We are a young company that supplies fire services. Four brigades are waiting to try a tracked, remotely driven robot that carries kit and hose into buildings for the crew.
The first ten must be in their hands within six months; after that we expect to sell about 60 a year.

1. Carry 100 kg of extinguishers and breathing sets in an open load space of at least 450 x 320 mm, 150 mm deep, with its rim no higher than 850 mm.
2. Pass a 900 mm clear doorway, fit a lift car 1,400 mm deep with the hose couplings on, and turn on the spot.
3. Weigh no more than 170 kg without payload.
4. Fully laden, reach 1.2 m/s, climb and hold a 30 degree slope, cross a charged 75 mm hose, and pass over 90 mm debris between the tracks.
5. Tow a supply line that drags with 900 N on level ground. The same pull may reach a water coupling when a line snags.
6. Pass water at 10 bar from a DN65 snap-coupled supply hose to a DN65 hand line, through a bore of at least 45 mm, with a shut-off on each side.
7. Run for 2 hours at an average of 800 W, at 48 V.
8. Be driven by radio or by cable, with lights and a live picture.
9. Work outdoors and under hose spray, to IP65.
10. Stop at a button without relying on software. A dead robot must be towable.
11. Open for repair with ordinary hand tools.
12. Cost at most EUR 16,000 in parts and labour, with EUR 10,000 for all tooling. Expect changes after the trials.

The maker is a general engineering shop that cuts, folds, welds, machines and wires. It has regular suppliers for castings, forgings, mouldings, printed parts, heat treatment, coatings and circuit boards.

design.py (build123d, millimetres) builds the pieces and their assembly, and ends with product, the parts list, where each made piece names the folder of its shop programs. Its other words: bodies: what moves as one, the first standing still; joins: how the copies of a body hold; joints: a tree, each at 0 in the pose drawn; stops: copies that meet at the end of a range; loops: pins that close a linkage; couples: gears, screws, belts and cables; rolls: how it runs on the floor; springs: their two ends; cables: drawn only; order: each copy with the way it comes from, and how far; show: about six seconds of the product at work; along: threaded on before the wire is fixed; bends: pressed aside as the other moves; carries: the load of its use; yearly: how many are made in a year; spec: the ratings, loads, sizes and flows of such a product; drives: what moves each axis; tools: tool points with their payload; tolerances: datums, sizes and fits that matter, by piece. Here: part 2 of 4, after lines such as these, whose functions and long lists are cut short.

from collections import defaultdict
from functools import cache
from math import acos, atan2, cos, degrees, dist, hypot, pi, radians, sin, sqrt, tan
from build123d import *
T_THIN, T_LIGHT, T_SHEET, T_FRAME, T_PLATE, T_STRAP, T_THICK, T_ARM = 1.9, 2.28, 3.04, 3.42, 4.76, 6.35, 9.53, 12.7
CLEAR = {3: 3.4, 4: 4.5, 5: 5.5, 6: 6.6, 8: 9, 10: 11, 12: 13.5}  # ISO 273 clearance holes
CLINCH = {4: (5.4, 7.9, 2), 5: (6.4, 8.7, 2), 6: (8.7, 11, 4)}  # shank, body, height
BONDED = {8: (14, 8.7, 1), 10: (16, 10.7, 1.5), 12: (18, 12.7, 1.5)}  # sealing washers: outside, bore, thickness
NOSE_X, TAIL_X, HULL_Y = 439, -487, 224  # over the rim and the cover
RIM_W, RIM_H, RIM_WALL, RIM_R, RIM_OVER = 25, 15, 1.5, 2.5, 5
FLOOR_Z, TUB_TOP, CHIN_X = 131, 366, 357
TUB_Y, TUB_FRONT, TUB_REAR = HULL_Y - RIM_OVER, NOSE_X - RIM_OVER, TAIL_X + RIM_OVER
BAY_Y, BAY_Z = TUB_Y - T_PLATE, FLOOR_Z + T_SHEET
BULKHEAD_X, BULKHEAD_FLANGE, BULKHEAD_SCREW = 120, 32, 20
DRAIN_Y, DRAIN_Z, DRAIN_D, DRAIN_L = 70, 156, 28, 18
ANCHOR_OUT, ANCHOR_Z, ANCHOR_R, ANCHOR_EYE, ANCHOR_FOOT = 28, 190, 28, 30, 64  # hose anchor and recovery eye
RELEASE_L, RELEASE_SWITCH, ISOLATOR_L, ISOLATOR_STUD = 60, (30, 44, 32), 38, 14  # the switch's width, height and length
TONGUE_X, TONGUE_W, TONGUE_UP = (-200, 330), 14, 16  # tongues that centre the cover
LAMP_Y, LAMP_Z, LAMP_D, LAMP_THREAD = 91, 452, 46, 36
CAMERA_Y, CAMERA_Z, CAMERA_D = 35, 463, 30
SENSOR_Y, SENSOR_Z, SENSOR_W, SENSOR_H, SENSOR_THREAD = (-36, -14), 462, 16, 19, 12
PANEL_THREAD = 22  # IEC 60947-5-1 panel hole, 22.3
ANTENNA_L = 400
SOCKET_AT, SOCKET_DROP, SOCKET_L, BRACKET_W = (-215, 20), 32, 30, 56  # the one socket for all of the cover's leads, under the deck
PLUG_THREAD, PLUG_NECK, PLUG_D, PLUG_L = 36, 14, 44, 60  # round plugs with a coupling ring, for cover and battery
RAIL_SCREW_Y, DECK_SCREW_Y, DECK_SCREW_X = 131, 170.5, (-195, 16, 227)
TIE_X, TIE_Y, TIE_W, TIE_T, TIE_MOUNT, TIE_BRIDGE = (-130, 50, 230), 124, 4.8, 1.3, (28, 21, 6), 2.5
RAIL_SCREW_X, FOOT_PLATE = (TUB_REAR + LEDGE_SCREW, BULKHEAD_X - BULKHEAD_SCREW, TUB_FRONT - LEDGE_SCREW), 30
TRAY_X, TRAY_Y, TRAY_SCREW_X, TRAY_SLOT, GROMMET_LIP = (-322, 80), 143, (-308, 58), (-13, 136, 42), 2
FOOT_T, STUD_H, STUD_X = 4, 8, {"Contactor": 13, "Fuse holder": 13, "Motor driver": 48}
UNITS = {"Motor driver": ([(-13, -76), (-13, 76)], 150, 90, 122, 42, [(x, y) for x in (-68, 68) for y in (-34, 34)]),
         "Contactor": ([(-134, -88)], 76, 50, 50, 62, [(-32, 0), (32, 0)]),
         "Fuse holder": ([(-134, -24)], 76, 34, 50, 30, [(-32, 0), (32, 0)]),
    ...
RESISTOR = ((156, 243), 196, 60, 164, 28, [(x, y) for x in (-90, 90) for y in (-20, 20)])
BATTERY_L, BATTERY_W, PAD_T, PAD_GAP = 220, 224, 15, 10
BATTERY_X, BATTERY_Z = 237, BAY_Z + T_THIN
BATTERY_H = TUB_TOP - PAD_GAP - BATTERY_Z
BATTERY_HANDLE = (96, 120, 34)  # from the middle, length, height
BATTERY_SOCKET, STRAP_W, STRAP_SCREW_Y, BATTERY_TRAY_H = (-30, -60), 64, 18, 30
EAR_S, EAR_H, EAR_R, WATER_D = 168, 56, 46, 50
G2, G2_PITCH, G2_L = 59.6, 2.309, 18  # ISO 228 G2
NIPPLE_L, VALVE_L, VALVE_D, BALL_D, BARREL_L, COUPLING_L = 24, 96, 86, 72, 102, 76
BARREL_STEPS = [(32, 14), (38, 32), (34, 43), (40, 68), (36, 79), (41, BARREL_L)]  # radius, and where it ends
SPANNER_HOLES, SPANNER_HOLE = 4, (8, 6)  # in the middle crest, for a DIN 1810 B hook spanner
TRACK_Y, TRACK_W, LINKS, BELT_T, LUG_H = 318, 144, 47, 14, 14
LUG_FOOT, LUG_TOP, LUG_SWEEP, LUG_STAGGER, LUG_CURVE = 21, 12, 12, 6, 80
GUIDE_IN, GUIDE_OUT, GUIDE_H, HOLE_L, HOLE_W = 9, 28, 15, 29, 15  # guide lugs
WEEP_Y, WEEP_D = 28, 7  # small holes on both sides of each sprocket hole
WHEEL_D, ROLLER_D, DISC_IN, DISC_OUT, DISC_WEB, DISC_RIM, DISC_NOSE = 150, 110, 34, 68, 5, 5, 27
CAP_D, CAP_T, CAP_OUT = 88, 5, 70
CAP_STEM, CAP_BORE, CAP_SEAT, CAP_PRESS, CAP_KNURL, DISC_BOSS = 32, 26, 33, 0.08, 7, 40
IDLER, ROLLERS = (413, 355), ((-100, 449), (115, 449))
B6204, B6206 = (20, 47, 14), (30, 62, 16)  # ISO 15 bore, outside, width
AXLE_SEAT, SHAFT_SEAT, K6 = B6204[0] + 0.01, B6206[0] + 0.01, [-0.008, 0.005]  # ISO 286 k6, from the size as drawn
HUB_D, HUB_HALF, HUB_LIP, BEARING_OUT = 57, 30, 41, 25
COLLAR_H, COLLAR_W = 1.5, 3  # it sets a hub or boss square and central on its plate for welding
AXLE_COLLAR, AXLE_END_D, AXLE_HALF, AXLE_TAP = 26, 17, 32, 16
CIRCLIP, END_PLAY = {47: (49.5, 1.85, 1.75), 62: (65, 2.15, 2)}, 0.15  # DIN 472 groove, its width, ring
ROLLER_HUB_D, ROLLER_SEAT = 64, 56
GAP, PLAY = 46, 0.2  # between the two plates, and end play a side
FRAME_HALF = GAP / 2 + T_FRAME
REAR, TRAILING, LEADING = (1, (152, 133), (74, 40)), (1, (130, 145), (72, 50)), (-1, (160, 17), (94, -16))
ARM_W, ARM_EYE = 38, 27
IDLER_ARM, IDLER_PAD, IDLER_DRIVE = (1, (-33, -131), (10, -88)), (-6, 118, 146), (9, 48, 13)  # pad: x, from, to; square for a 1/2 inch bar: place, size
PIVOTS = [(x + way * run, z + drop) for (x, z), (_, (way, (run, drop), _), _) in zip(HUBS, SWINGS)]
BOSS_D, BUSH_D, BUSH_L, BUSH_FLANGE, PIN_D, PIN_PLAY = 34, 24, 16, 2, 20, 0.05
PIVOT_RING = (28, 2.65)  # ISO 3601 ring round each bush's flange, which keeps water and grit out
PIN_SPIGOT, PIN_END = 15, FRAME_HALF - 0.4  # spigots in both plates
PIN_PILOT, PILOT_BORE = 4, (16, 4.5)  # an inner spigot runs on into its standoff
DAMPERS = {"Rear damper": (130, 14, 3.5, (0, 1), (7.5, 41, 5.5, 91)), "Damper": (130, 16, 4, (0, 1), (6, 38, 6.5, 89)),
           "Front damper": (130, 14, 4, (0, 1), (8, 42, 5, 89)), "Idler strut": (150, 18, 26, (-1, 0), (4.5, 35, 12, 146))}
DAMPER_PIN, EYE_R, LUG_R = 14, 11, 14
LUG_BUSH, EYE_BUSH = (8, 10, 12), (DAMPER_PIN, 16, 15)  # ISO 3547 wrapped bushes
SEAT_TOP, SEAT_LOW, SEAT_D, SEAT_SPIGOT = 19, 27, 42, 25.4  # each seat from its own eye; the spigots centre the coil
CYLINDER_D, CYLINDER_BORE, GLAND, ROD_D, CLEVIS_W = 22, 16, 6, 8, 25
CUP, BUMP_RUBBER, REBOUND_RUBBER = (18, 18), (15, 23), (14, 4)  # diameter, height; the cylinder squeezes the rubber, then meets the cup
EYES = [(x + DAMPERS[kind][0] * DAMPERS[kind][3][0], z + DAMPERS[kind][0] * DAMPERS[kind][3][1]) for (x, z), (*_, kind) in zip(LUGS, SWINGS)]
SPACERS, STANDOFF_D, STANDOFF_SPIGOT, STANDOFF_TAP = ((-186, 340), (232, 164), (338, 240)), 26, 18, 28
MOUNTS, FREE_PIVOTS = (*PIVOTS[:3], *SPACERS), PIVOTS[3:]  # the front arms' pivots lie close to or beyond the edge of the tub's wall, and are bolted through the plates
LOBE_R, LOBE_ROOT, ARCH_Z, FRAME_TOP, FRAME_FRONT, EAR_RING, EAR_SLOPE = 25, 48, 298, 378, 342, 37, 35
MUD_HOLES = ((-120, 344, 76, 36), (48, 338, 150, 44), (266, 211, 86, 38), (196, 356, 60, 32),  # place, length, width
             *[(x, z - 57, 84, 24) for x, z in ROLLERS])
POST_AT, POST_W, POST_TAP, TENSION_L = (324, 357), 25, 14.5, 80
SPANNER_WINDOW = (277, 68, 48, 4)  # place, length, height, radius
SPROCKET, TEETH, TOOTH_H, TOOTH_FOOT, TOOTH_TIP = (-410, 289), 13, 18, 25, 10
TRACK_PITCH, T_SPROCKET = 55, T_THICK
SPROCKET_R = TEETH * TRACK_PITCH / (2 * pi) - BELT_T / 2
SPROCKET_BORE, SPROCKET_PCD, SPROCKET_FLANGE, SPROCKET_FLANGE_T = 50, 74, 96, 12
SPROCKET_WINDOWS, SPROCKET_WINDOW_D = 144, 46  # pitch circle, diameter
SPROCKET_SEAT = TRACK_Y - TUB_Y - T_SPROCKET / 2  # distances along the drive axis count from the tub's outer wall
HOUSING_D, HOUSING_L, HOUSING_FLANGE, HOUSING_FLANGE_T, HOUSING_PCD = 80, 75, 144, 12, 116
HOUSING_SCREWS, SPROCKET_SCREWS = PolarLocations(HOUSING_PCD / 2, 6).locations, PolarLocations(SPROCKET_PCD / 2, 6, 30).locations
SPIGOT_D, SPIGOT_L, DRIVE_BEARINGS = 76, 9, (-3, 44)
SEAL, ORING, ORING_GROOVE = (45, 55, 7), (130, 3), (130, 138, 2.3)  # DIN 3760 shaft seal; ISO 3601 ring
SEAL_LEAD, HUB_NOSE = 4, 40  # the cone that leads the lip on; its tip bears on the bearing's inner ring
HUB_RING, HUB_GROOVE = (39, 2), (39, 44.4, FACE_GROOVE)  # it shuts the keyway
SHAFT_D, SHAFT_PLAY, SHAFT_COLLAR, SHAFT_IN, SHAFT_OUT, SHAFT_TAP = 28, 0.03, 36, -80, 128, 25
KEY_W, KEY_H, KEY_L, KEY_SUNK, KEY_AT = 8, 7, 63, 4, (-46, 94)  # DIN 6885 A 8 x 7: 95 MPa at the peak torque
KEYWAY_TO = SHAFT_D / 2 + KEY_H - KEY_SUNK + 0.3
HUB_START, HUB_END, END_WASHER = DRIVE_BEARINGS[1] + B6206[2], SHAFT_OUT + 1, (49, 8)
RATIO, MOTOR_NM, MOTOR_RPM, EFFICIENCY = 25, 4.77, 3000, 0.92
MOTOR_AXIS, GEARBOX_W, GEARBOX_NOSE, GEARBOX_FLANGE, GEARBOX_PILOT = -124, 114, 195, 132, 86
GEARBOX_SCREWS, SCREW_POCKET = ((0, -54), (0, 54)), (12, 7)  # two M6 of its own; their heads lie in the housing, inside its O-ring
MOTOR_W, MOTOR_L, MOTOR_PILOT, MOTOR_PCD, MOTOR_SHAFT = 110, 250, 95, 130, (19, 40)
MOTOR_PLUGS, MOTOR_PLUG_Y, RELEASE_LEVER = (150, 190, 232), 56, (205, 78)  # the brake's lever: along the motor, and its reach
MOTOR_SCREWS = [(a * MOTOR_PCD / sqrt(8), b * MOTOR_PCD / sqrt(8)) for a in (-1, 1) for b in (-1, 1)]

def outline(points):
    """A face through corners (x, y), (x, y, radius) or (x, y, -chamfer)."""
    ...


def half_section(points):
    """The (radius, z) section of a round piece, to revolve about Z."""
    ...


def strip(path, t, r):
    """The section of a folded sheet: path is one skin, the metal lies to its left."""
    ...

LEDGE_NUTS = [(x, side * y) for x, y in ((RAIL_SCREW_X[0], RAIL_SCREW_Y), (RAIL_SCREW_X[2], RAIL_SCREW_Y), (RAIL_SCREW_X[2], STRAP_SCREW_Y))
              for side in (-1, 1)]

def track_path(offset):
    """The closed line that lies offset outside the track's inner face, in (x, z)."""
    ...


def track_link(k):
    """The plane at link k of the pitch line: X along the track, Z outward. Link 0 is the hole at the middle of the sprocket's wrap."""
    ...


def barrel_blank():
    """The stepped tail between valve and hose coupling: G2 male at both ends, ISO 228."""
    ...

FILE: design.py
def spanner_holes():
    (_, start), (radius, end) = BARREL_STEPS[2:4]
    return [Plane(Rot(Z=360 * (k + 0.5) / SPANNER_HOLES) * Plane((radius, 0, (start + end) / 2), z_dir=(1, 0, 0)).location)
            for k in range(SPANNER_HOLES)]


def make_coupling_barrel():
    with BuildPart() as part:
        add(barrel_blank())
        with Locations(*spanner_holes()):
            Hole(SPANNER_HOLE[0] / 2, SPANNER_HOLE[1])
    return part.part


# ---------------------------------------------------------------- track frames and suspension
def make_frame_plate():
    """X and Y are the robot's X and Z. Inner and outer plates are alike."""
    (x3, _), (x4, z4), (x5, z5) = PIVOTS[2:]
    rear, bridge = EYES[0][0] - 22, POST_AT[1] + SPANNER_WINDOW[2] / 2 + 14
    edge = [(rear, ARCH_Z + 6, 14)]
    for x, z in PIVOTS[:2]:
        edge += [(x - LOBE_ROOT, ARCH_Z, 14), (x - 22, z - LOBE_R, 20), (x + 22, z - LOBE_R, 20), (x + LOBE_ROOT, ARCH_Z, 14)]
    edge += [(x3 - LOBE_ROOT, ARCH_Z, 14), (x4 - 20, z4 - 18, 18), (x4 + 18, z4 - 18, 18), (x4 + 68, z4 + 52, 20), (x5 + 16, z5 - 24, 20),
             (x5 + 24, z5 + 12, 20), (FRAME_FRONT, z5 + 54, 20), (FRAME_FRONT, bridge, 16)]
    (xa, za), (xb, zb) = ROLLERS
    peak, run = EAR_RING / sin(radians(EAR_SLOPE)), tan(radians(EAR_SLOPE))
    edge += [(xb + (zb + peak - bridge) * run, bridge, 12), (xb, zb + peak, EAR_RING),
             (xb - (zb + peak - FRAME_TOP) * run, FRAME_TOP, 12), (xa + (za + peak - FRAME_TOP) * run, FRAME_TOP, 12), (xa, za + peak, EAR_RING),
             (xa - (za + peak - FRAME_TOP) * run, FRAME_TOP, 16), (rear, FRAME_TOP - 24, 20)]
    with BuildPart() as part:
        with BuildSketch():
            add(outline(edge))
            for places, d in (([*PIVOTS, *SPACERS], PIN_SPIGOT + 0.2), ([*EYES, POST_AT], CLEAR[8]), (ROLLERS, ROLLER_SEAT + 0.2)):
                with Locations(*places):
                    Circle(d / 2, mode=Mode.SUBTRACT)
            for x, z, *size in MUD_HOLES:
                with Locations((x, z)):
                    SlotOverall(*size, mode=Mode.SUBTRACT)
            with Locations((SPANNER_WINDOW[0], POST_AT[1])):
                RectangleRounded(*SPANNER_WINDOW[1:], mode=Mode.SUBTRACT)  # a spanner reaches the tension screw and its nut
        extrude(amount=T_FRAME)
    return part.part


def sleeve(d, bore, length):
    with BuildPart() as part:
        revolve(half_section([(bore / 2, -length / 2), (d / 2, -length / 2, -0.5), (d / 2, length / 2, -0.5), (bore / 2, length / 2)]), Axis.Z)
    return part.part


def collar(d):
    """The section of a collar on diameter d, which lies on the face of a plate T_ARM thick."""
    return [(d / 2, T_ARM / 2), (d / 2 + COLLAR_H, T_ARM / 2), (d / 2 + COLLAR_H, T_ARM / 2 + COLLAR_W), (d / 2, T_ARM / 2 + COLLAR_W + COLLAR_H)]


def collared_sleeve(d, bore, length):
    with BuildPart() as part:
        revolve(half_section([(bore / 2, -length / 2), (d / 2, -length / 2, -0.5), *collar(d), (d / 2, length / 2, -0.5), (bore / 2, length / 2)]),
                Axis.Z)
    return part.part


def pivot_pin(inner):
    """Hardened and ground. Its spigots hold it in both plates; the one at -Z ends at inner."""
    r, spigot, half = (PIN_D - PIN_PLAY) / 2, PIN_SPIGOT / 2, GAP / 2
    with BuildPart() as part:
        revolve(half_section([(10.5 / 2, -inner), (spigot, -inner, -0.5), (spigot, -half), (r, -half, -0.3), (r, half, -0.3), (spigot, half),
                              (spigot, PIN_END, -0.5), (10.5 / 2, PIN_END)]), Axis.Z)
    return part.part


def make_pivot_pin():
    """Its long spigot finds a standoff. Three a side carry arms, and three are plain spacers."""
    return pivot_pin(FRAME_HALF + PIN_PILOT)


def make_arm_pin():
    return pivot_pin(PIN_END)


def make_damper_pin():
    """M8 right through."""
    return sleeve(DAMPER_PIN - 0.06, 8, GAP)


def make_arm_boss():
    return collared_sleeve(BOSS_D, BUSH_D, GAP - 2 * (PLAY + BUSH_FLANGE))


def arm_plate(arm):
    """The pivot is the origin; the far end is shaped to the wheel hub."""
    wheel, lug = -Vector(arm[1]), -Vector(arm[2])
    reach, lean = wheel.length, degrees(atan2(wheel.Y, wheel.X))
    on_flank = lambda p: abs(p.cross(wheel).length / reach - ARM_W / 2) < 1e-3
    on_eye = lambda p: min(abs(p.length - ARM_EYE), abs((p - lug).length - LUG_R)) < 1e-3
    with BuildPart() as part:
        with BuildSketch() as sketch:
            with Locations(Rot(Z=lean)):
                add(outline([(0, -ARM_W / 2), (reach - 36, -ARM_W / 2, 25), (reach - 10, -HUB_D / 2 + 5), (reach - 10, HUB_D / 2 - 5),
                             (reach - 36, ARM_W / 2, 25), (0, ARM_W / 2)]))
            Circle(ARM_EYE)
            with Locations(lug):
                Circle(LUG_R)
            fillet(sketch.vertices().filter_by(lambda v: on_flank(Vector(v)) and on_eye(Vector(v))), 5)
            Circle(BOSS_D / 2 + 0.1, mode=Mode.SUBTRACT)
            with Locations(wheel):
                Circle(HUB_D / 2, mode=Mode.SUBTRACT)
        extrude(amount=T_ARM / 2, both=True)
        with Locations((lug.X, lug.Y, T_ARM / 2)):
            Hole(LUG_BUSH[1] / 2)
    return part.part


def make_rear_arm():
    return arm_plate(REAR)


def make_trailing_arm():
    return arm_plate(TRAILING)


def make_leading_arm():
    return arm_plate(LEADING)


def make_idler_arm():
    """X and Y are the robot's X and Z, from the pivot. Its pad meets the tension screw; a bar in its square hole swings it back to fit a track."""
    hub, lug, (pad, low, high) = -Vector(IDLER_ARM[1]), -Vector(IDLER_ARM[2]), IDLER_PAD
    on_eye = lambda p: min(abs(p.length - ARM_EYE), abs((p - lug).length - LUG_R)) < 1e-3
    with BuildPart() as part:
        with BuildSketch() as sketch:
            add(outline([(-ARM_W / 2, 0), (ARM_W / 2, 0), (hub.X + 4, hub.Y - 44, 25), (hub.X + 20, hub.Y - 12), (hub.X - 14, hub.Y + 20),
                         (pad, high, 4), (pad, low, 10)]))
            Circle(ARM_EYE)
            with Locations(lug):
                Circle(LUG_R)
            fillet(sketch.vertices().filter_by(lambda v: v.Y > 1 and on_eye(Vector(v))), 5)
            Circle(BOSS_D / 2 + 0.1, mode=Mode.SUBTRACT)
            with Locations(hub):
                Circle(HUB_D / 2, mode=Mode.SUBTRACT)
            with Locations(IDLER_DRIVE[:2]):
                RectangleRounded(IDLER_DRIVE[2], IDLER_DRIVE[2], 1, mode=Mode.SUBTRACT)
        extrude(amount=T_ARM / 2, both=True)
        with Locations((lug.X, lug.Y, T_ARM / 2)):
            Hole(LUG_BUSH[1] / 2)
    return part.part


def make_tension_post():
    """M12 across for the tension screw, M8 in each end."""
    with BuildPart() as part:
        Box(POST_W, POST_W, GAP)
        with Locations(Plane((POST_W / 2, 0, 0), z_dir=(1, 0, 0))):
            Hole(12 / 2)
        with Locations(*[Plane((0, 0, side * GAP / 2), z_dir=(0, 0, side)) for side in (-1, 1)]):
            Hole(8 / 2, POST_TAP)
    return part.part


# ---------------------------------------------------------------- wheels
def hub_bore(stock=0):
    """Seat for two 6204 bearings, ISO 15, between a lip and a DIN 472 circlip; from +Z down. stock stays on its radius."""
    groove, width, _ = CIRCLIP[B6204[1]]
    r, clip = B6204[1] / 2 - stock, BEARING_OUT + END_PLAY
    return [(r, HUB_HALF, -0.6 - stock), (r, clip + width), (groove / 2, clip + width), (groove / 2, clip), (r, clip),
            (r, -BEARING_OUT), (HUB_LIP / 2, -BEARING_OUT), (HUB_LIP / 2, -HUB_HALF)]


def wheel_hub(stock):
    with BuildPart() as part:
        revolve(half_section([(HUB_D / 2, -HUB_HALF, -1), *collar(HUB_D), (HUB_D / 2, HUB_HALF, -1), *hub_bore(stock)]), Axis.Z)
    return part.part


def make_wheel_hub():
    return wheel_hub(0)


def make_roller_hub():
    """Its shoulders are clamped between the frame plates."""
    seat, body = ROLLER_SEAT / 2, ROLLER_HUB_D / 2
    with BuildPart() as part:
        revolve(half_section([(seat, -HUB_HALF, -1), (seat, -GAP / 2), (body, -GAP / 2, -0.5), (body, GAP / 2, -0.5), (seat, GAP / 2),
                              (seat, HUB_HALF, -1), *hub_bore()]), Axis.Z)
    return part.part


def make_wheel_axle():
    """Ground seats 20 k6, M8 in each end."""
    seat, end, inner = AXLE_SEAT / 2, AXLE_END_D / 2 - 0.02, BEARING_OUT - B6204[2]
    half = [(AXLE_COLLAR / 2, inner, -0.5), (seat, inner), (seat, BEARING_OUT - 0.5, -0.5), (end, BEARING_OUT - 0.5), (end, AXLE_HALF, -0.8),
            (0, AXLE_HALF)]
    with BuildPart() as part:
        revolve(half_section([(p[0], -p[1], *p[2:]) for p in reversed(half)] + half), Axis.Z)
        with Locations(*[Plane((0, 0, side * AXLE_HALF), z_dir=(0, 0, side)) for side in (-1, 1)]):
            Hole(8 / 2, AXLE_TAP)
    return part.part


def disc(d):
    """One half of a twin wheel; Z counts from the track's middle. Its nose clamps the bearing's inner ring."""
    floor, neck = DISC_IN + DISC_WEB, BEARING_OUT + 3
    with BuildPart() as part:
        revolve(half_section([(AXLE_END_D / 2, BEARING_OUT, -0.4), (DISC_NOSE / 2, BEARING_OUT, -0.5), (DISC_NOSE / 2, neck, 1),
                              (DISC_BOSS / 2, neck, -1),
                              (DISC_BOSS / 2, DISC_IN, 1.5), (d / 2, DISC_IN, -2.5), (d / 2, DISC_OUT, 3), (d / 2 - DISC_RIM, DISC_OUT, -1),
                              (d / 2 - DISC_RIM, floor, 3), (CAP_STEM / 2, floor, -0.5), (CAP_STEM / 2, CAP_SEAT), (AXLE_END_D / 2, CAP_SEAT)]),
                Axis.Z)
    return part.part


def make_wheel_disc():
    return disc(WHEEL_D)


def make_roller_disc():
    return disc(ROLLER_D)


def make_wheel_cap():
    """Its hollow stem is knurled and pressed into the outer disc, over the axle's screw; two levers lift it out."""
    stem, under = (CAP_STEM + CAP_PRESS) / 2, CAP_OUT - CAP_T
    with BuildPart() as part:
        revolve(half_section([(0, CAP_SEAT), (stem, CAP_SEAT, -0.6), (stem, under, 3), (CAP_D / 2, under, -0.5), (CAP_D / 2, CAP_OUT, 2),
                              (0, CAP_OUT)]), Axis.Z)
        with Locations(Plane((0, 0, CAP_SEAT), z_dir=(0, 0, -1))):
            Hole(CAP_BORE / 2, under - CAP_SEAT)
    return part.part


# ---------------------------------------------------------------- track drives
def housing_blank():
    """Two 6206 bearings, ISO 15, and a DIN 3760 seal all go in from the tub's side."""
    groove, width, _ = CIRCLIP[B6206[1]]
    r, first, floor = B6206[1] / 2, DRIVE_BEARINGS[0] - END_PLAY, HUB_START + SEAL_LEAD + SEAL[2]
    with BuildPart() as part:
        revolve(half_section([(SPIGOT_D / 2 - 0.03, -SPIGOT_L, -1), (SPIGOT_D / 2 - 0.03, 0), (HOUSING_FLANGE / 2, 0, -0.5),
                              (HOUSING_FLANGE / 2, HOUSING_FLANGE_T, -1),
                              (HOUSING_D / 2, HOUSING_FLANGE_T, 5), (HOUSING_D / 2, HOUSING_L, -2), (SEAL[0] / 2 + 2, HOUSING_L),
                              (SEAL[0] / 2 + 2, floor), (SEAL[1] / 2, floor), (SEAL[1] / 2, HUB_START, -0.6), (r, HUB_START), (r, first),
                              (groove / 2, first), (groove / 2, first - width), (r, first - width), (r, -SPIGOT_L, -0.6)]), Axis.Z)
    return part.part


def make_drive_housing():
    with BuildPart() as part:
        add(housing_blank())
        with BuildSketch():
            Circle(ORING_GROOVE[1] / 2)
            Circle(ORING_GROOVE[0] / 2, mode=Mode.SUBTRACT)
        extrude(amount=ORING_GROOVE[2], mode=Mode.SUBTRACT)
        with Locations((0, 0, HOUSING_FLANGE_T)), Locations(*HOUSING_SCREWS):
            Hole(CLEAR[8] / 2, HOUSING_FLANGE_T)
        with BuildSketch(), Locations(*GEARBOX_SCREWS):
            Circle(SCREW_POCKET[0] / 2)
        extrude(amount=SCREW_POCKET[1], mode=Mode.SUBTRACT)
    return part.part


def make_drive_shaft():
    """Ground seats 30 k6 and ground ends; two DIN 6885 keyseats on +X, M10 in the outer end."""
    end, seat, (first, second) = (SHAFT_D - SHAFT_PLAY) / 2, SHAFT_SEAT / 2, DRIVE_BEARINGS
    with BuildPart() as part:
        revolve(half_section([(0, SHAFT_IN), (end, SHAFT_IN, -1), (end, first - 0.5), (seat, first - 0.5, -0.5), (seat, first + B6206[2], 0.6),
                              (SHAFT_COLLAR / 2, first + B6206[2], -0.5),
                              (SHAFT_COLLAR / 2, second, -0.5), (seat, second, 0.6), (seat, HUB_START - 0.5, -0.5), (end, HUB_START - 0.5),
                              (end, SHAFT_OUT, -1), (0, SHAFT_OUT)]), Axis.Z)
        with BuildSketch(Plane.YZ.offset(SHAFT_D / 2 - KEY_SUNK)):
            with Locations(*[(0, z) for z in KEY_AT]):
                SlotOverall(KEY_L, KEY_W, rotation=90)
        extrude(amount=KEY_H, mode=Mode.SUBTRACT)
        with Locations((0, 0, SHAFT_OUT)):
            Hole(10 / 2, SHAFT_TAP)
    return part.part


def make_sprocket_hub():
    """The shaft seal runs on its nose, which is hardened; nose and bore are ground."""
    back = SPROCKET_SEAT - SPROCKET_FLANGE_T
    with BuildPart() as part:
        revolve(half_section([(SHAFT_D / 2, HUB_START, -0.5), (HUB_NOSE / 2, HUB_START), (SEAL[0] / 2, HUB_START + SEAL_LEAD),
                              (SEAL[0] / 2, back, 2), (SPROCKET_FLANGE / 2, back, -1), (SPROCKET_FLANGE / 2, SPROCKET_SEAT, -0.5),
                              (SPROCKET_BORE / 2 - 0.1, SPROCKET_SEAT), (SPROCKET_BORE / 2 - 0.1, HUB_END, -1), (SHAFT_D / 2, HUB_END, -0.5)]),
                Axis.Z)
        with BuildSketch(Plane.XY.offset(HUB_START)):
            Rectangle(KEYWAY_TO, KEY_W, align=(Align.MIN, Align.CENTER))
        extrude(amount=HUB_END - HUB_START, mode=Mode.SUBTRACT)
        with BuildSketch(Plane.XY.offset(HUB_END)):
            Circle(HUB_GROOVE[1] / 2)
            Circle(HUB_GROOVE[0] / 2, mode=Mode.SUBTRACT)
        extrude(amount=-HUB_GROOVE[2], mode=Mode.SUBTRACT)
        with Locations((0, 0, SPROCKET_SEAT)), Locations(*SPROCKET_SCREWS):
            Hole(8 / 2, SPROCKET_FLANGE_T)
    return part.part


def make_sprocket():
    """The track lies on its root circle, and the teeth stand in the track's holes."""
    foot = sqrt(SPROCKET_R ** 2 - TOOTH_FOOT ** 2 / 4)
    with BuildPart() as part:
        with BuildSketch() as sketch:
            Circle(SPROCKET_R)
            with PolarLocations(0, TEETH):
                add(outline([(foot - 8, -TOOTH_FOOT / 2), (foot, -TOOTH_FOOT / 2), (SPROCKET_R + TOOTH_H, -TOOTH_TIP / 2, 4),
                             (SPROCKET_R + TOOTH_H, TOOTH_TIP / 2, 4), (foot, TOOTH_FOOT / 2), (foot - 8, TOOTH_FOOT / 2)]))
            fillet(sketch.vertices().filter_by(lambda v: abs(hypot(v.X, v.Y) - SPROCKET_R) < 1e-3), 2)
            Circle(SPROCKET_BORE / 2, mode=Mode.SUBTRACT)
            with Locations(*SPROCKET_SCREWS):
                Circle(CLEAR[8] / 2, mode=Mode.SUBTRACT)
            with PolarLocations(SPROCKET_WINDOWS / 2, len(HOUSING_SCREWS)):
                Circle(SPROCKET_WINDOW_D / 2, mode=Mode.SUBTRACT)  # they lighten it, and let the key reach the housing's screws
        extrude(amount=T_SPROCKET)
    return part.part


def make_end_washer():
    return sleeve(END_WASHER[0], 10.5, END_WASHER[1])


# ---------------------------------------------------------------- bought: tracks and drives
def make_track():
    """Steel-cored rubber track; X and Z as in the robot."""
    half, sunk = TRACK_W / 2, BELT_T / 2 - 3

    def bar(side, width, inner):
        spine = [(0, half - 0.5, 0), (0, half - 30, LUG_CURVE), (LUG_SWEEP, inner, 0)]
        shift = side * LUG_STAGGER - LUG_SWEEP / 2
        return outline([(shift + s + way * width / 2, side * v, r) for way in (-1, 1) for s, v, r in spine[::-way]])

    with BuildPart() as link:
        for side in (-1, 1):
            loft([Pos(0, 0, sunk) * bar(side, LUG_FOOT + 2, HOLE_W / 2 + 2), Pos(0, 0, BELT_T / 2 + LUG_H) * bar(side, LUG_TOP, HOLE_W / 2 + 6)],
                 ruled=True)
            pads = [outline([(-s, side * a), (s, side * a), (s, side * b), (-s, side * b)])
                    for s, a, b in ((11, GUIDE_IN, GUIDE_OUT), (5, GUIDE_IN + 2, GUIDE_OUT - 5))]
            loft([Pos(0, 0, -sunk) * pads[0], Pos(0, 0, -BELT_T / 2 - GUIDE_H) * pads[1]], ruled=True)
        with Locations((LUG_SWEEP / 2, 0, sunk)):
            Box(13, HOLE_W + 16, 9, align=(Align.CENTER, Align.CENTER, Align.MIN))  # rubber over the steel core
    with BuildPart() as part:
        extrude(Plane.XZ.offset(half) * Face(Wire(track_path(BELT_T))), TRACK_W, dir=(0, 1, 0))
        extrude(Plane.XZ.offset(half) * Face(Wire(track_path(0))), TRACK_W, dir=(0, 1, 0), mode=Mode.SUBTRACT)
        with Locations(*[track_link(k) for k in range(LINKS)]):
            Box(HOLE_L, HOLE_W, BELT_T + 6, mode=Mode.SUBTRACT)
            with GridLocations(0, 2 * WEEP_Y, 1, 2):
                Cylinder(WEEP_D / 2, BELT_T + 6, mode=Mode.SUBTRACT)
        with Locations(*[track_link(k + 0.5) for k in range(LINKS)]):
            add(link.part)
        split(bisect_by=Plane.XY.offset(-1e-6))  # the lugs flatten on the ground
    return part.part


def ring(d, bore, z0, z1):
    with BuildPart() as part:
        revolve(half_section([(bore / 2, z0), (d / 2, z0), (d / 2, z1), (bore / 2, z1)]), Axis.Z)
    return part.part


def bearing_ring(size, outer):
    bore, d, width = size
    play, balls = 0.03 * outer, (d - bore) / 8
    seat, land = (d if outer else bore) / 2, (bore + 0.32 * (d - bore)) / 2 + play
    near, far = 0.25 * width - play, 0.75 * width + play
    ridge = [(land, far), (land + balls, far), (land + balls, near), (land, near)]
    with BuildPart() as part:
        revolve(half_section([(seat, 0, -0.7), (seat, width, -0.7), (land, width), *ridge, (land, 0)]), Axis.Z)
    return part.part


def circlip(bore):
    groove, _, t = CIRCLIP[bore]
    with BuildPart() as part:
        with BuildSketch():
            Circle(groove / 2)
            Circle(bore / 2 - 3, mode=Mode.SUBTRACT)
            Rectangle(groove, bore / 4, align=(Align.MIN, Align.CENTER), mode=Mode.SUBTRACT)
        extrude(amount=t)
    return part.part


def make_pivot_bush():
    with BuildPart() as part:
        revolve(half_section([(PIN_D / 2, -BUSH_L), (BUSH_D / 2 + 0.02, -BUSH_L, -0.5), (BUSH_D / 2 + 0.02, 0), (PIVOT_RING[0] / 2, 0),
                              (PIVOT_RING[0] / 2, BUSH_FLANGE), (PIN_D / 2, BUSH_FLANGE, -0.4)]), Axis.Z)
    return part.part


def damper_levels(kind):
    """Below the upper eye: the lower spring seat, and the cylinder's end."""
    length, bump, *_ = DAMPERS[kind]
    return SEAT_LOW - length, SEAT_LOW - length + CUP[1] + bump


def damper_body(kind):
    """The upper eye is the origin and lies along Y; the rod points to -Z."""
    end, spigot, bore = damper_levels(kind)[1], SEAT_SPIGOT / 2, CYLINDER_BORE / 2
    with BuildPart() as part:
        revolve(half_section([(0, 0), (9, 0), (9, 4 - SEAT_TOP), (SEAT_D / 2, 4 - SEAT_TOP, -1), (SEAT_D / 2, -SEAT_TOP), (spigot, -SEAT_TOP),
                              (spigot, -SEAT_TOP - 8, -1), (CYLINDER_D / 2, -SEAT_TOP - 8), (CYLINDER_D / 2, end, -0.3), (ROD_D / 2 + 0.04, end),
                              (ROD_D / 2 + 0.04, end + GLAND), (bore, end + GLAND), (bore, -SEAT_TOP - 4), (0, -SEAT_TOP - 4)]), Axis.Z)
        Cylinder(EYE_R, GAP - 2 * PLAY, rotation=(90, 0, 0))
        Cylinder(EYE_BUSH[1] / 2, GAP, rotation=(90, 0, 0), mode=Mode.SUBTRACT)
    return part.part


def damper_rod(kind):
    """Piston, rod, the spring's seat with the stop's cup, and the clevis."""
    (length, _, droop, *_), (seat, end) = DAMPERS[kind], damper_levels(kind)
    piston, skirt, rim = end + GLAND + REBOUND_RUBBER[1] + droop, CYLINDER_BORE / 2 - 0.04, seat + CUP[1]
    with BuildPart() as part:
        revolve(half_section([(0, piston + 8), (skirt, piston + 8), (skirt, piston), (ROD_D / 2, piston), (ROD_D / 2, seat), (CUP[0] / 2, seat),
                              (CUP[0] / 2, rim), (SEAT_SPIGOT / 2, rim, -1), (SEAT_SPIGOT / 2, seat), (SEAT_D / 2, seat),
                              (SEAT_D / 2, seat - 4, -1), (0, seat - 4)]), Axis.Z)
        extrude(Plane.XZ * outline([(-9, seat - 4), (-9, -length - 9, 8), (9, -length - 9, 8), (9, seat - 4)]), CLEVIS_W / 2, both=True)
        with Locations((0, 0, -length)):
            Box(20, T_ARM + 0.5, 40, mode=Mode.SUBTRACT)
            Cylinder(8.04 / 2, CLEVIS_W, rotation=(90, 0, 0), mode=Mode.SUBTRACT)
    return part.part


def coil_spring(kind):  # its ends are closed and ground
    wire, outside, coils, _ = DAMPERS[kind][4]
    length, r = DAMPERS[kind][0] - SEAT_LOW - SEAT_TOP, (outside - wire) / 2
    coil = Edge.make_helix((length - wire) / (coils + 1), length - wire, r, center=(0, 0, wire / 2))
    with BuildPart() as part:
        with BuildSketch(Plane(coil @ 0, z_dir=coil % 0)):
            Circle(wire / 2)
        sweep(path=coil, is_frenet=True)
    return part.part


def make_bump_stop():
    return ring(BUMP_RUBBER[0], ROD_D, 0, BUMP_RUBBER[1])


def make_rebound_stop():
    return ring(REBOUND_RUBBER[0], ROD_D + 0.4, 0, REBOUND_RUBBER[1])


def o_ring(bore, cord):
    with BuildPart() as part:
        Torus((bore + cord) / 2, cord / 2)
    return part.part


def bonded_seal(d):  # as tightened, its lip is as thick as its ring
    outside, bore, t = BONDED[d]
    return ring(outside, bore, 0, t)


def wrapped_bush(bore, d, length):
    return ring(d + 0.04, bore + 0.02, -length / 2, length / 2)


def make_shaft_key():
    with BuildPart() as part:
        with BuildSketch(Plane.YZ.offset(SHAFT_D / 2 - KEY_SUNK)):
            SlotOverall(KEY_L, KEY_W, rotation=90)
        extrude(amount=KEY_H)
    return part.part

def make_gearbox_case():
    """Z is the output axis, from the tub's outer wall, in which its pilot stands. Bevel box, planetary stage and motor flange follow along +X."""
    with BuildPart() as part:
        revolve(half_section([(0, -0.5), (GEARBOX_PILOT / 2, -0.5, -1), (GEARBOX_PILOT / 2, -T_PLATE), (GEARBOX_FLANGE / 2, -T_PLATE),
                              (GEARBOX_FLANGE / 2, -T_PLATE - 18, -1), (52, -T_PLATE - 18, 3), (52, MOTOR_AXIS), (0, MOTOR_AXIS)]), Axis.Z)
        for start, length in ((-GEARBOX_W / 2, GEARBOX_W), (GEARBOX_NOSE - 45, 45)):
            with BuildSketch(Plane.YZ.offset(start)), Locations((0, MOTOR_AXIS)):
                RectangleRounded(GEARBOX_W, GEARBOX_W, 8)
            extrude(amount=length)
        with BuildSketch(Plane.YZ), Locations((0, MOTOR_AXIS)):
            Circle(GEARBOX_W / 2 - 4)
        extrude(amount=GEARBOX_NOSE)
        with Locations((0, 0, -0.5)):
            CounterSinkHole(SPIGOT_D / 2, SPIGOT_D / 2 + 1, SPIGOT_L + 0.5, 90)
        with Locations((0, 0, -T_PLATE)):
            Hole(23.05, -MOTOR_AXIS + 20)
            for screws, d in ((HOUSING_SCREWS, 8), (GEARBOX_SCREWS, 6)):
                with Locations(*screws):
                    Hole(d / 2, 16)
        add(ring(60.1, 40, MOTOR_AXIS + 39.95, MOTOR_AXIS + 56.05), mode=Mode.SUBTRACT)
        with Locations(Plane((GEARBOX_NOSE - 5, 0, MOTOR_AXIS), z_dir=(1, 0, 0))):
            add(ring(46.1, 30, -30.05, -15.95), mode=Mode.SUBTRACT)
        with Locations(Plane((GEARBOX_NOSE, 0, MOTOR_AXIS), (0, 1, 0), (1, 0, 0))):
            Hole(MOTOR_PILOT / 2 + 0.02, 4)
            Hole(17.05, GEARBOX_NOSE - 10)
            with Locations(*MOTOR_SCREWS):
                Hole(8 / 2, 18)
    return part.part


def keyed_sleeve(d, length, bore, depth, key_w, key_to, bearing):
    """A hollow shaft that hangs down from Z = 0, with a lead-in, its keyway on +X, and its bearing."""
    with BuildPart() as part:
        Cylinder(d / 2, length, align=(Align.CENTER, Align.CENTER, Align.MAX))
        add(bearing)
        with BuildSketch():
            Circle(bore / 2)
            Rectangle(key_to, key_w, align=(Align.MIN, Align.CENTER))
        extrude(amount=-depth, mode=Mode.SUBTRACT)
        CounterSinkHole(bore / 2, bore / 2 + 1.5, depth, 60)
    return part.part


def make_gearbox_output():
    return keyed_sleeve(46, -MOTOR_AXIS + 20 + T_PLATE - SPIGOT_L - 2.1, SHAFT_D, -SHAFT_IN - SPIGOT_L, KEY_W, KEYWAY_TO,
                        ring(60, 40, MOTOR_AXIS + 40 + SPIGOT_L + 2, MOTOR_AXIS + 56 + SPIGOT_L + 2))


def make_gearbox_input():
    return keyed_sleeve(34, GEARBOX_NOSE - 5 - 23.5, MOTOR_SHAFT[0], MOTOR_SHAFT[1], 6, 12.3, ring(46, 30, -30, -16))


def make_motor_stator():
    """The flange is Z = 0 and the body runs to +Z: windings, brake, encoder. Its three plugs are on +Y, and the brake's release lever on -Y."""
    with BuildPart() as part:
        with BuildSketch():
            RectangleRounded(MOTOR_W, MOTOR_W, 8)
            with Locations(*MOTOR_SCREWS):
                Circle(CLEAR[8] / 2, mode=Mode.SUBTRACT)
        extrude(amount=12)
        extrude(Pos(0, 0, 12) * outline([(a * MOTOR_W / 2, b * MOTOR_W / 2, -30) for a, b in ((1, 1), (-1, 1), (-1, -1), (1, -1))]), MOTOR_L - 92)
        revolve(half_section([(0, MOTOR_L - 80), (53, MOTOR_L - 80), (53, MOTOR_L - 30, -2), (42, MOTOR_L - 30), (42, MOTOR_L, 5), (0, MOTOR_L)]),
                Axis.Z)
        Cylinder(MOTOR_PILOT / 2, 3, align=(Align.CENTER, Align.CENTER, Align.MAX))
        with Locations(*[(0, MOTOR_PLUG_Y, z) for z in MOTOR_PLUGS]):
            Box(26, 36, 24)
        along, reach = RELEASE_LEVER
        with Locations((0, -reach - 6, along)):
            Box(14, 36, 6, align=(Align.CENTER, Align.MIN, Align.MIN))
        with Locations(Plane((0, 0, -3), z_dir=(0, 0, -1))):
            Hole(12.55, MOTOR_L - 20)
        with Locations((0, 0, 80)):
            Cylinder(27.5, 121, mode=Mode.SUBTRACT)
    return part.part


def make_motor_rotor():
    """With its 6 x 6 key on +X."""
    with BuildPart() as part:
        revolve(half_section([(0, -MOTOR_SHAFT[1]), (MOTOR_SHAFT[0] / 2 - 0.01, -MOTOR_SHAFT[1], -0.5), (MOTOR_SHAFT[0] / 2 - 0.01, -3), (12.5, -3),
                              (12.5, 20), (27, 20), (27, 140), (12.5, 140), (12.5, MOTOR_L - 23.1), (0, MOTOR_L - 23.1)]), Axis.Z)
        with BuildSketch(Plane.YZ.offset(6)), Locations((0, -22)):
            SlotOverall(28, 5.98, rotation=90)
        extrude(amount=6)
    return part.part


# ---------------------------------------------------------------- bought: water
def make_valve_body():
    """Z is the flow, from the ball's centre; the stem stands on +X between two stop pins."""
    half = VALVE_L / 2
    side = [(VALVE_D / 2, 22, -3), (37, 24), (37, half, -1.5), (G2 / 2, half), (G2 / 2, half - G2_L), (WATER_D / 2, half - G2_L)]
    with BuildPart() as part:
        revolve(half_section([(p[0], -p[1], *p[2:]) for p in reversed(side)] + side), Axis.Z)
        with BuildSketch(Plane.YZ.offset(30)):
            Circle(21)
        extrude(amount=22)
        with BuildSketch(Plane.YZ.offset(52)), Locations((-10, -14), (14, 10)):
            Circle(3)
        extrude(amount=8)
        Sphere(BALL_D / 2 + 0.02, rotation=(0, 0, 180), mode=Mode.SUBTRACT)
        with Locations(Plane((52, 0, 0), z_dir=(1, 0, 0))):
            Hole(7.03, 22)
    return part.part


def make_valve_ball():
    """Ball, stem and lever, open."""
    with BuildPart() as part:
        Sphere(BALL_D / 2, rotation=(0, 0, 180))
        Cylinder(WATER_D / 2, BALL_D, mode=Mode.SUBTRACT)
        with BuildSketch(Plane.YZ.offset(30)):
            Circle(7)
        extrude(amount=32)
        extrude(Plane.XZ * strip([(54, 0), (54, -24), (76, -52), (76, -96)], 8, 8), 7, both=True)
    return part.part


def make_hose_coupling():
    """G2 female at Z = 0; its mouth takes a DN65 snap spigot, under a release sleeve."""
    with BuildPart() as part:
        revolve(half_section([(G2 / 2, 0), (44, 0, -1), (44, 12), (53, 12, -2), (53, 30, -1.5), (49, 30), (49, 40), (53, 40, -1.5),
                              (53, COUPLING_L, 4), (41, COUPLING_L, -2),
                              (41, 52), (44, 52), (44, 44), (38, 44), (38, 26), (WATER_D / 2, G2_L), (G2 / 2, G2_L)]), Axis.Z)
        with Locations((0, 0, 21)), PolarLocations(53, 6, 30):
            Box(7, 12, 14)
    return part.part


def make_hose_spigot():
    """G2 female at Z = 0; the DN65 snap spigot that takes a hand line's socket, with its ridge and its release ring."""
    with BuildPart() as part:
        revolve(half_section([(G2 / 2, 0), (44, 0, -1), (44, 22, -1), (37.5, 22), (37.5, 28), (48, 28, -1), (48, 34, -1), (40.5, 34), (40.5, 54),
                              (37.5, 54), (37.5, 62), (40.5, 62), (40.5, 68), (37.5, COUPLING_L), (32, COUPLING_L, -1), (32, 30),
                              (WATER_D / 2, G2_L + 3), (WATER_D / 2, G2_L), (G2 / 2, G2_L)]), Axis.Z)
        with Locations((0, 0, 11)), PolarLocations(44, 6, 30):
            Box(7, 12, 14)
    return part.part


# ---------------------------------------------------------------- bought: electrics
def make_battery():
    """Power, charging and data all leave by one touch-safe socket."""
    with BuildPart() as part:
        Box(BATTERY_L, BATTERY_W, BATTERY_H, align=(Align.CENTER, Align.CENTER, Align.MIN))
        chamfer(part.edges(), 4)
        with Locations((*BATTERY_SOCKET, BATTERY_H)):
            Cylinder(PLUG_THREAD / 2, PLUG_NECK, align=(Align.CENTER, Align.CENTER, Align.MIN))
        across, length, height = BATTERY_HANDLE
        bail = strip([(length / 2, BATTERY_H), (length / 2, BATTERY_H + height), (-length / 2, BATTERY_H + height), (-length / 2, BATTERY_H)], 5, 8)
        for side in (-1, 1):
            extrude(Plane.XZ.offset(side * across) * bail, 8, both=True)
    return part.part


def make_round_plug():  # coupling ring and body are drawn as one
    """It stands on Z = 0, over its socket's neck."""
    ring_l = PLUG_NECK + 8
    with BuildPart() as part:
        revolve(half_section([(PLUG_THREAD / 2, 1), (PLUG_D / 2, 1, -1), (PLUG_D / 2, ring_l, -1), (PLUG_D / 2 - 2, ring_l),
                              (PLUG_D / 2 - 2, PLUG_L, 2), (0, PLUG_L), (0, PLUG_NECK), (PLUG_THREAD / 2, PLUG_NECK)]), Axis.Z)
    return part.part


def tray_unit(name):
    _, length, width, case, height, screws = UNITS.get(name, RESISTOR)
    with BuildPart() as part:
        with BuildSketch():
            RectangleRounded(length, width, 3)
            with Locations(*screws):
                Circle(CLEAR[4] / 2 + 0.15, mode=Mode.SUBTRACT)
        extrude(amount=FOOT_T)
        with BuildSketch():
            Circle(case / 2 - 1) if name == "Contactor" else RectangleRounded(case, width - 2, 4)
        extrude(amount=height)
        chamfer(part.edges().group_by(Axis.Z)[-1], 1.5)
        if name == "Motor driver":
            with Locations((0, 0, height)), GridLocations(0, 11, 1, 7):
                Box(case - 44, 6, 16, mode=Mode.SUBTRACT)
        if name in STUD_X:
            with Locations(*[(side * STUD_X[name], 0, height) for side in (-1, 1)]):
                Cylinder(7, STUD_H, align=(Align.CENTER, Align.CENTER, Align.MIN))  # M8 terminals
    return part.part


def make_tray_grommet():
    _, length, width = TRAY_SLOT
    with BuildPart() as part:
        with BuildSketch(Plane.XY.offset(-GROMMET_LIP)):
            SlotOverall(length + 2 * GROMMET_LIP, width + 2 * GROMMET_LIP)
            SlotOverall(length - 3 * GROMMET_LIP, width - 3 * GROMMET_LIP, mode=Mode.SUBTRACT)
        extrude(amount=T_SHEET + 2 * GROMMET_LIP)
        with BuildSketch():
            SlotOverall(2 * length, 2 * width)
            SlotOverall(length, width, mode=Mode.SUBTRACT)
        extrude(amount=T_SHEET, mode=Mode.SUBTRACT)
    return part.part


def make_tie_mount():
    """Its bonded face is Z = 0, and the tie passes under its bridge."""
    length, width, height = TIE_MOUNT
    with BuildPart() as part:
        with BuildSketch():
            RectangleRounded(length, width, 2)
        extrude(amount=height)
        with Locations((0, 0, height - TIE_BRIDGE)):
            Box(TIE_W + 1, width, TIE_T + 0.5, align=(Align.CENTER, Align.CENTER, Align.MAX), mode=Mode.SUBTRACT)
    return part.part


def make_cable_tie():
    """Drawn tight round its mount's bridge, whose top is Z = 0, and the cables to the nose."""
    inside, width = 4.6, TIE_MOUNT[1] + 0.4
    with BuildPart() as part:
        with BuildSketch(Plane.YZ), Locations((0, (inside - TIE_BRIDGE) / 2)):
            RectangleRounded(width + 2 * TIE_T, TIE_BRIDGE + inside + 2 * TIE_T, TIE_T)
            Rectangle(width, TIE_BRIDGE + inside, mode=Mode.SUBTRACT)
        extrude(amount=TIE_W / 2, both=True)
        with Locations((0, 0, inside + TIE_T + 2)):
            Box(8, 7, 4)
    return part.part


def panel_unit(thread, depth, front):
    """A unit with a threaded neck; front is its (radius, z) section above the panel's face."""
    with BuildPart() as part:
        revolve(half_section([(0, -depth), (thread / 2 - 1.5, -depth, -1), (thread / 2 - 1.5, -14), (thread / 2, -14), (thread / 2, 0), *front]),
                Axis.Z)
    return part.part


def bezel(d, window, height):
    return [(d / 2, 0), (d / 2, height, height / 2), (window / 2, height), (window / 2, 1), (0, 1)]


def lens(d, height):
    with BuildPart() as part:
        revolve(half_section([(0, 1), (d / 2, 1), (d / 2, height - 1.5), (d / 4, height, d), (0, height)]), Axis.Z)
    return part.part


def make_headlamp():
    return panel_unit(LAMP_THREAD, 42, bezel(LAMP_D, LAMP_D - 10, 5))


def make_camera():
    return panel_unit(PANEL_THREAD, 40, bezel(CAMERA_D, CAMERA_D - 5, 3))


def make_emergency_stop_button():
    return panel_unit(PANEL_THREAD, 40, [(16, 0), (16, 14, -1), (12, 14), (12, 22), (20, 22, -1), (20, 42, 9), (0, 42)])


def make_brake_release():
    """Pulled and twisted, it holds both motor brakes open through two Bowden cables, so that a dead robot can be towed."""
    return panel_unit(PANEL_THREAD, RELEASE_L, [(15, 0), (15, 4, -1), (6, 4), (6, 22, 3), (19, 22, 3), (19, 34, 5), (0, 34)])


def make_release_switch():
    """It clips on the release's stem. The first millimetres of pull force both its contacts open, and with them both stop channels."""
    width, height, length = RELEASE_SWITCH
    with BuildPart() as part:
        with BuildSketch():
            RectangleRounded(height, width, 3)
            Circle(PANEL_THREAD / 2 - 1.5, mode=Mode.SUBTRACT)
        extrude(amount=length)
    return part.part


def make_cover_socket():
    return panel_unit(PLUG_THREAD, SOCKET_L, [(PLUG_D / 2, 0), (PLUG_D / 2, 3), (PLUG_THREAD / 2, 3), (PLUG_THREAD / 2, 3 + PLUG_NECK, -0.5),
                                              (0, 3 + PLUG_NECK)])


def make_power_button():
    return panel_unit(PANEL_THREAD, 34, [(12.5, 0), (12.5, 2.5, -1), (8, 2.5), (8, 4, -0.5), (0, 4)])


def make_charge_gauge():
    return panel_unit(PANEL_THREAD, 30, bezel(32, 24, 6))


def make_tether_socket():
    return panel_unit(PANEL_THREAD, 26, [(15, 0), (15, 3), (13, 3), (13, 20, -2), (0, 20)])


def make_charge_socket():
    return panel_unit(PANEL_THREAD, 26, [(15, 0), (15, 3), (14, 3), (14, 24, -2), (0, 24)])


def make_vent():
    return panel_unit(SENSOR_THREAD, 16, [(8.5, 0), (8.5, 7, 2), (0, 7)])


def make_range_sensor():
    with BuildPart() as part:
        add(panel_unit(SENSOR_THREAD, 36, [(0, 0)]))
        with BuildSketch():
            RectangleRounded(SENSOR_W, SENSOR_H, 2.5)
        extrude(amount=3)
        with Locations((0, 0, 3)):
            Box(SENSOR_W - 6, SENSOR_H - 6, 4, mode=Mode.SUBTRACT)
    return part.part


def make_sensor_window():
    with BuildPart() as part:
        with Locations((0, 0, 1.8)):
            Box(SENSOR_W - 6, SENSOR_H - 6, 1.6)
    return part.part


def make_isolator():
    with BuildPart() as part:
        revolve(half_section([(0, -ISOLATOR_L), (23, -ISOLATOR_L, -2), (23, 0), (PANEL_THREAD / 2, 0), (PANEL_THREAD / 2, 16), (0, 16)]), Axis.Z)
        extrude(Plane.XZ * outline([(-6, 16), (6, 16), (10, 40, 4), (-10, 40, 4)]), 3, both=True)
        with Locations(*[(side * ISOLATOR_STUD, 0, -ISOLATOR_L) for side in (-1, 1)]):
            Cylinder(7, STUD_H, align=(Align.CENTER, Align.CENTER, Align.MAX))  # M8 terminals
    return part.part


def make_antenna():
    """A whip on a spring foot; a ball guards its tip."""
    return panel_unit(SENSOR_THREAD, 20, [(9, 0), (9, 14, -2), (5, 14), (5, 56), (1.2, 68), (1.2, ANTENNA_L - 8), (3.5, ANTENNA_L - 8, 2),
                                          (3.5, ANTENNA_L, 3), (0, ANTENNA_L)])


# ---------------------------------------------------------------- bought: fasteners
def socket_screw(kind, d, length):
    """ISO 4762 or ISO 7380."""
    r, tip = d / 2, [(0, -length), (d / 2, -length, -min(0.12 * d, 0.6))]
    if kind == "ISO4762":
        head, top, key = {3: 5.5, 4: 7, 6: 10, 8: 13, 10: 16}[d] / 2, d, {3: 2.5, 4: 3, 6: 5, 8: 6, 10: 8}[d]
        section = [(r, 0), (head, 0), (head, top, -0.1 * d), (0, top)]
    else:
        head, top, key = {4: 7.6, 5: 9.5, 8: 14}[d] / 2, 0.55 * d, {4: 2.5, 5: 3, 8: 5}[d]
        section = [(r, 0), (head, 0), (head, 0.15 * top), (0.62 * head, top, 0.3 * d), (0, top)]
    with BuildPart() as part:
        revolve(half_section(tip + section), Axis.Z)
        with BuildSketch(Plane.XY.offset(top)):
            RegularPolygon(key / 2, 6, major_radius=False)
        extrude(amount=-0.4 * d, mode=Mode.SUBTRACT)
    return part.part


def make_shoulder_screw():
    """ISO 7379: shoulder 8 f9, M6."""
    r = LUG_BUSH[0] / 2 - 0.015
    with BuildPart() as part:
        revolve(half_section([(0, -CLEVIS_W - 11), (3, -CLEVIS_W - 11, -0.6), (3, -CLEVIS_W), (r, -CLEVIS_W, -0.3), (r, 0), (6.5, 0),
                              (6.5, 5.5, -0.6), (0, 5.5)]), Axis.Z)
        with BuildSketch(Plane.XY.offset(5.5)):
            RegularPolygon(2, 6, major_radius=False)
        extrude(amount=-3.3, mode=Mode.SUBTRACT)
    return part.part


def hex_bolt(length):
    """ISO 4017, M12."""
    with BuildPart() as part:
        with BuildSketch():
            RegularPolygon(9, 6, major_radius=False)
        extrude(amount=7.5)
        revolve(half_section([(0, -length), (6, -length, -0.6), (6, 0), (0, 0)]), Axis.Z)
    return part.part


def hex_nut(d, flats, height, insert=0):
    with BuildPart() as part:
        with BuildSketch():
            RegularPolygon(flats / 2, 6, major_radius=False)
        extrude(amount=height)
        if insert:
            Cylinder(flats / 2 - 0.4, height + insert, align=(Align.CENTER, Align.CENTER, Align.MIN))
        Hole(d / 2)
    return part.part


def clinch_nut(d):
    shank, body, height = CLINCH[d]
    with BuildPart() as part:
        revolve(half_section([(d / 2, -0.9), (shank / 2, -0.9), (shank / 2, 0), (body / 2, 0), (body / 2, height), (d / 2, height)]), Axis.Z)
    return part.part


# ---------------------------------------------------------------- where each copy stands, and when it goes in
# Gaskets, pad and O-rings are drawn at their free size, sunk into what squeezes them
places, bodies = defaultdict(list), {"hull": []}
joins, joints, stops, loops, couples, bends, springs, drives, wheels, order = ([] for _ in range(10))
UP, AHEAD, ACROSS = Vector(0, 0, 1), Vector(1, 0, 0), Vector(0, 1, 0)
SIDES = ((1, "left"), (-1, "right"))
HEADING = Rot(Z=-90)  # the robot stands with its nose toward -Y


def xyz(vector):
    """A point or direction of the robot, as it stands."""
    return [round(v, 9) for v in (HEADING * Pos(Vector(vector))).position]


def at(origin, z_dir=UP, x_dir=AHEAD):
    return Plane(origin, x_dir, z_dir).location


def upright(y):
    """For a piece drawn in XY as seen from the right: it stands from y toward -Y."""
    return at((0, y, 0), -ACROSS)


def put(piece, place, body="hull"):
    places[piece].append(HEADING * place)
    copy = f"{piece}-{len(places[piece])}"
    if body != "hull":
        bodies.setdefault(body, []).append(copy)
    return copy


def step(copies, way=None, travel=40):
    copies = [copies] if isinstance(copies, str) else list(copies)
    return {"put": copies} if way is None else {"put": copies, "from": xyz(way), "travel": travel}


def group(name, steps):
    order.append({"group": name, "steps": steps})
    return "@" + name


def join(kind, piece, *others):
    joins.extend([piece, other, kind] for other in others)


def clinch(d, sheet, spots):
    """Self-clinching nuts, each standing on the sheet's far face."""
    nuts = [put(f"Clinch nut M{d}", spot) for spot in spots]
    join("press", sheet, *nuts)
    return nuts


def hinge(name, on, point, axis=ACROSS, **words):
    joints.append({"name": name, "type": "hinge", "on": on, "moves": name, "at": xyz(point), "axis": xyz(axis), **words})


def bearing(size, place, fixed, turning, shaft):
    rings = [put(f"Bearing {size} inner ring", place, turning), put(f"Bearing {size} outer ring", place, fixed)]
    join("press", shaft, rings[0])
    return rings


def hold_down(spots, z, under):
    """M6 screws into clinch nuts, each on a washer or a foot plate."""
    thick = T_PLATE if under == "Foot plate" else 1.6
    return [step([put(under, Pos(x, y, z)) for x, y in spots], UP, 20), step([put("Screw M6x16, thread lock", Pos(x, y, z + thick)) for x, y in spots], UP)]


# ---- Tub: MIG fillets, sealed all round
floor = put("Tub floor", Pos())
tub_sides = {1: put("Tub side", upright(TUB_Y)), -1: put("Tub side", upright(-BAY_Y))}
bulkhead = put("Bulkhead", at((BULKHEAD_X, 0, 0), -AHEAD, -ACROSS))
anchor = put("Hose anchor", at((TUB_REAR - ANCHOR_OUT, 0, ANCHOR_Z), -ACROSS))
battery_tray = put("Battery tray", Pos(BATTERY_X, 0, BAY_Z))
drain_boss = put("Drain boss", at((TUB_REAR + T_SHEET, DRAIN_Y, DRAIN_Z), AHEAD, UP))
rim_z = TUB_TOP + RIM_H / 2
rim_sides = {side: put("Rim side", at(((NOSE_X + TAIL_X) / 2, side * (HULL_Y - RIM_W / 2), rim_z), UP, AHEAD * side)) for side, _ in SIDES}
rim_ends = [put("Rim end", at((NOSE_X - RIM_W / 2, 0, rim_z), UP, -ACROSS)), put("Rim end", at((TAIL_X + RIM_W / 2, 0, rim_z), UP, ACROSS))]
standoffs = {side: [put("Standoff", at((x, side * TUB_Y, z), ACROSS * side)) for x, z in MOUNTS] for side, _ in SIDES}
tongues = {side: [put("Cover tongue", at((x, side * (HULL_Y - RIM_W), TUB_TOP), -AHEAD * side, -ACROSS * side)) for x in TONGUE_X]
           for side, _ in SIDES}
join("weld", floor, *tub_sides.values(), bulkhead, battery_tray, anchor, drain_boss, *rim_ends)
for side, _ in SIDES:
    join("weld", tub_sides[side], bulkhead, *standoffs[side], rim_sides[side])
    join("weld", rim_sides[side], *rim_ends, *tongues[side])
under = lambda x, y: at((x, y, TUB_TOP - T_SHEET), -UP)
tub_nuts = clinch(6, floor, [under(*p) for p in LEDGE_NUTS])
tub_nuts += clinch(6, bulkhead, [under(RAIL_SCREW_X[1], side * y) for side, _ in SIDES for y in (RAIL_SCREW_Y, STRAP_SCREW_Y)])
resistor_seat = at((BULKHEAD_X, *RESISTOR[0]), AHEAD, UP)
resistor_nuts = clinch(4, bulkhead, [resistor_seat * at((*p, -T_SHEET), -UP) for p in RESISTOR[-1]])
order += [step(floor), step([drain_boss, anchor], AHEAD, 80), step(battery_tray, UP, 260), step(bulkhead, UP, 260), step(tub_nuts, -UP, 15),
          step(resistor_nuts, -AHEAD, 15)]
for side, _ in SIDES:
    order += [step(tub_sides[side], ACROSS * side), step(standoffs[side], ACROSS * side)]
drain = at((TUB_REAR, DRAIN_Y, DRAIN_Z), -AHEAD, UP)
order += [step(rim_sides.values(), UP), step(rim_ends, UP), step(tongues[1] + tongues[-1], UP),
          step(put("Bonded washer M12", drain), -AHEAD), step(put("Drain plug", drain * Pos(Z=BONDED[12][2])), -AHEAD)]

# ---- Track drives: servo motor, bevel gearbox, shaft in two bearings, sprocket
link = track_link(0)
TOOTH_PHASE = degrees(atan2(link.z_dir.Z, link.z_dir.X))
sprockets = {}
for side, hand in SIDES:
    out, wheel, rotor = ACROSS * side, f"{hand} sprocket", f"{hand} rotor"
    axis = at((SPROCKET[0], side * TUB_Y, SPROCKET[1]), out)
    keyed = axis * Rot(Z=-side * (TOOTH_PHASE % (360 / TEETH)))
    motor = at((SPROCKET[0] + GEARBOX_NOSE, side * (TUB_Y + MOTOR_AXIS), SPROCKET[1]), AHEAD, ACROSS)
    case, output = put("Gearbox case", axis), put("Gearbox output", keyed * Pos(Z=-SPIGOT_L - 2), wheel)
    pinion = put("Gearbox input", motor * Pos(Z=-5), rotor)
    stator, armature = put("Motor stator", motor), put("Motor rotor", motor, rotor)
    motor_screws = [put("Screw M8x25, thread lock", motor * Pos(x, y, 12)) for x, y in MOTOR_SCREWS]
    gearmotor = group(f"{hand} gearmotor", [step([case, output, pinion]), step([stator, armature], AHEAD, 60), step(motor_screws, AHEAD)])
    shaft, housing = put("Drive shaft", keyed, wheel), put("Drive housing", axis)
    inner, outer = [bearing(6206, axis * Pos(Z=z), "hull", wheel, shaft) for z in DRIVE_BEARINGS]
    keys = [put("Shaft key", keyed * Pos(Z=z), wheel) for z in KEY_AT]
    seal, clip = put("Shaft seal", axis * Pos(Z=HUB_START + SEAL_LEAD)), put("Circlip 62", axis * Pos(Z=DRIVE_BEARINGS[0] - END_PLAY - CIRCLIP[62][2]))
    oring = put("Housing O-ring", axis * Pos(Z=ORING_GROOVE[2] / 2))
    join("press", housing, seal)
    join("snap", housing, clip)
    key_way = Plane(keyed).x_dir
    spindle = group(f"{hand} spindle", [step(shaft), step(inner, -out, 110), step(outer, out, 100), step(keys, key_way, 15)])
    cartridge = group(f"{hand} housing", [step(housing), step(seal, -out, 90), step(spindle, -out, 150), step(clip, -out, 90), step(oring, -out, 90)])
    case_screws = [put("Screw M6x16, thread lock", axis * Pos(*p)) for p in GEARBOX_SCREWS]
    housing_washers = [put("Bonded washer M8", axis * spot * Pos(Z=HOUSING_FLANGE_T)) for spot in HOUSING_SCREWS]
    housing_screws = [put("Screw M8x30, thread lock", axis * spot * Pos(Z=HOUSING_FLANGE_T + BONDED[8][2])) for spot in HOUSING_SCREWS]
    hub, sprockets[side] = put("Sprocket hub", keyed, wheel), put("Sprocket", keyed * Pos(Z=SPROCKET_SEAT), wheel)
    hub_screws = [put("Screw M8x20, thread lock", keyed * spot * Pos(Z=SPROCKET_SEAT + T_SPROCKET), wheel) for spot in SPROCKET_SCREWS]
    end = [put(piece, keyed * Pos(Z=HUB_END + z), wheel)
           for piece, z in (("Hub O-ring", -HUB_GROOVE[2] / 2), ("End washer", END_WASHER[1] / 2), ("Bonded washer M10", END_WASHER[1]),
                                                                          ("Screw M10x25, thread lock", END_WASHER[1] + BONDED[10][2]))]
    order += [{"put": [gearmotor], "path": [xyz(out * -22), xyz(AHEAD * 48), xyz(UP * 200)]}, step(case_screws, out), step(cartridge, out, 100),
              step(housing_washers, out, 80), step(housing_screws, out), step(hub, out, 80),
              step(sprockets[side], out, 50), step(hub_screws, out), *[step(copy, out) for copy in end]]
    hinge(wheel, "hull", (SPROCKET[0], side * TRACK_Y, SPROCKET[1]))
    hinge(rotor, "hull", motor.position, AHEAD)
    couples.append({"follows": rotor, "drive": wheel, "ratio": side * RATIO, "between": [pinion, output], "unit": True})
    drives.append({"joint": wheel, "by": [stator, armature], "rated": round(MOTOR_NM * RATIO * EFFICIENCY),
                   "peak": round(2 * MOTOR_NM * RATIO * EFFICIENCY),
                   "speed": MOTOR_RPM * 6 / RATIO, "brake": True})
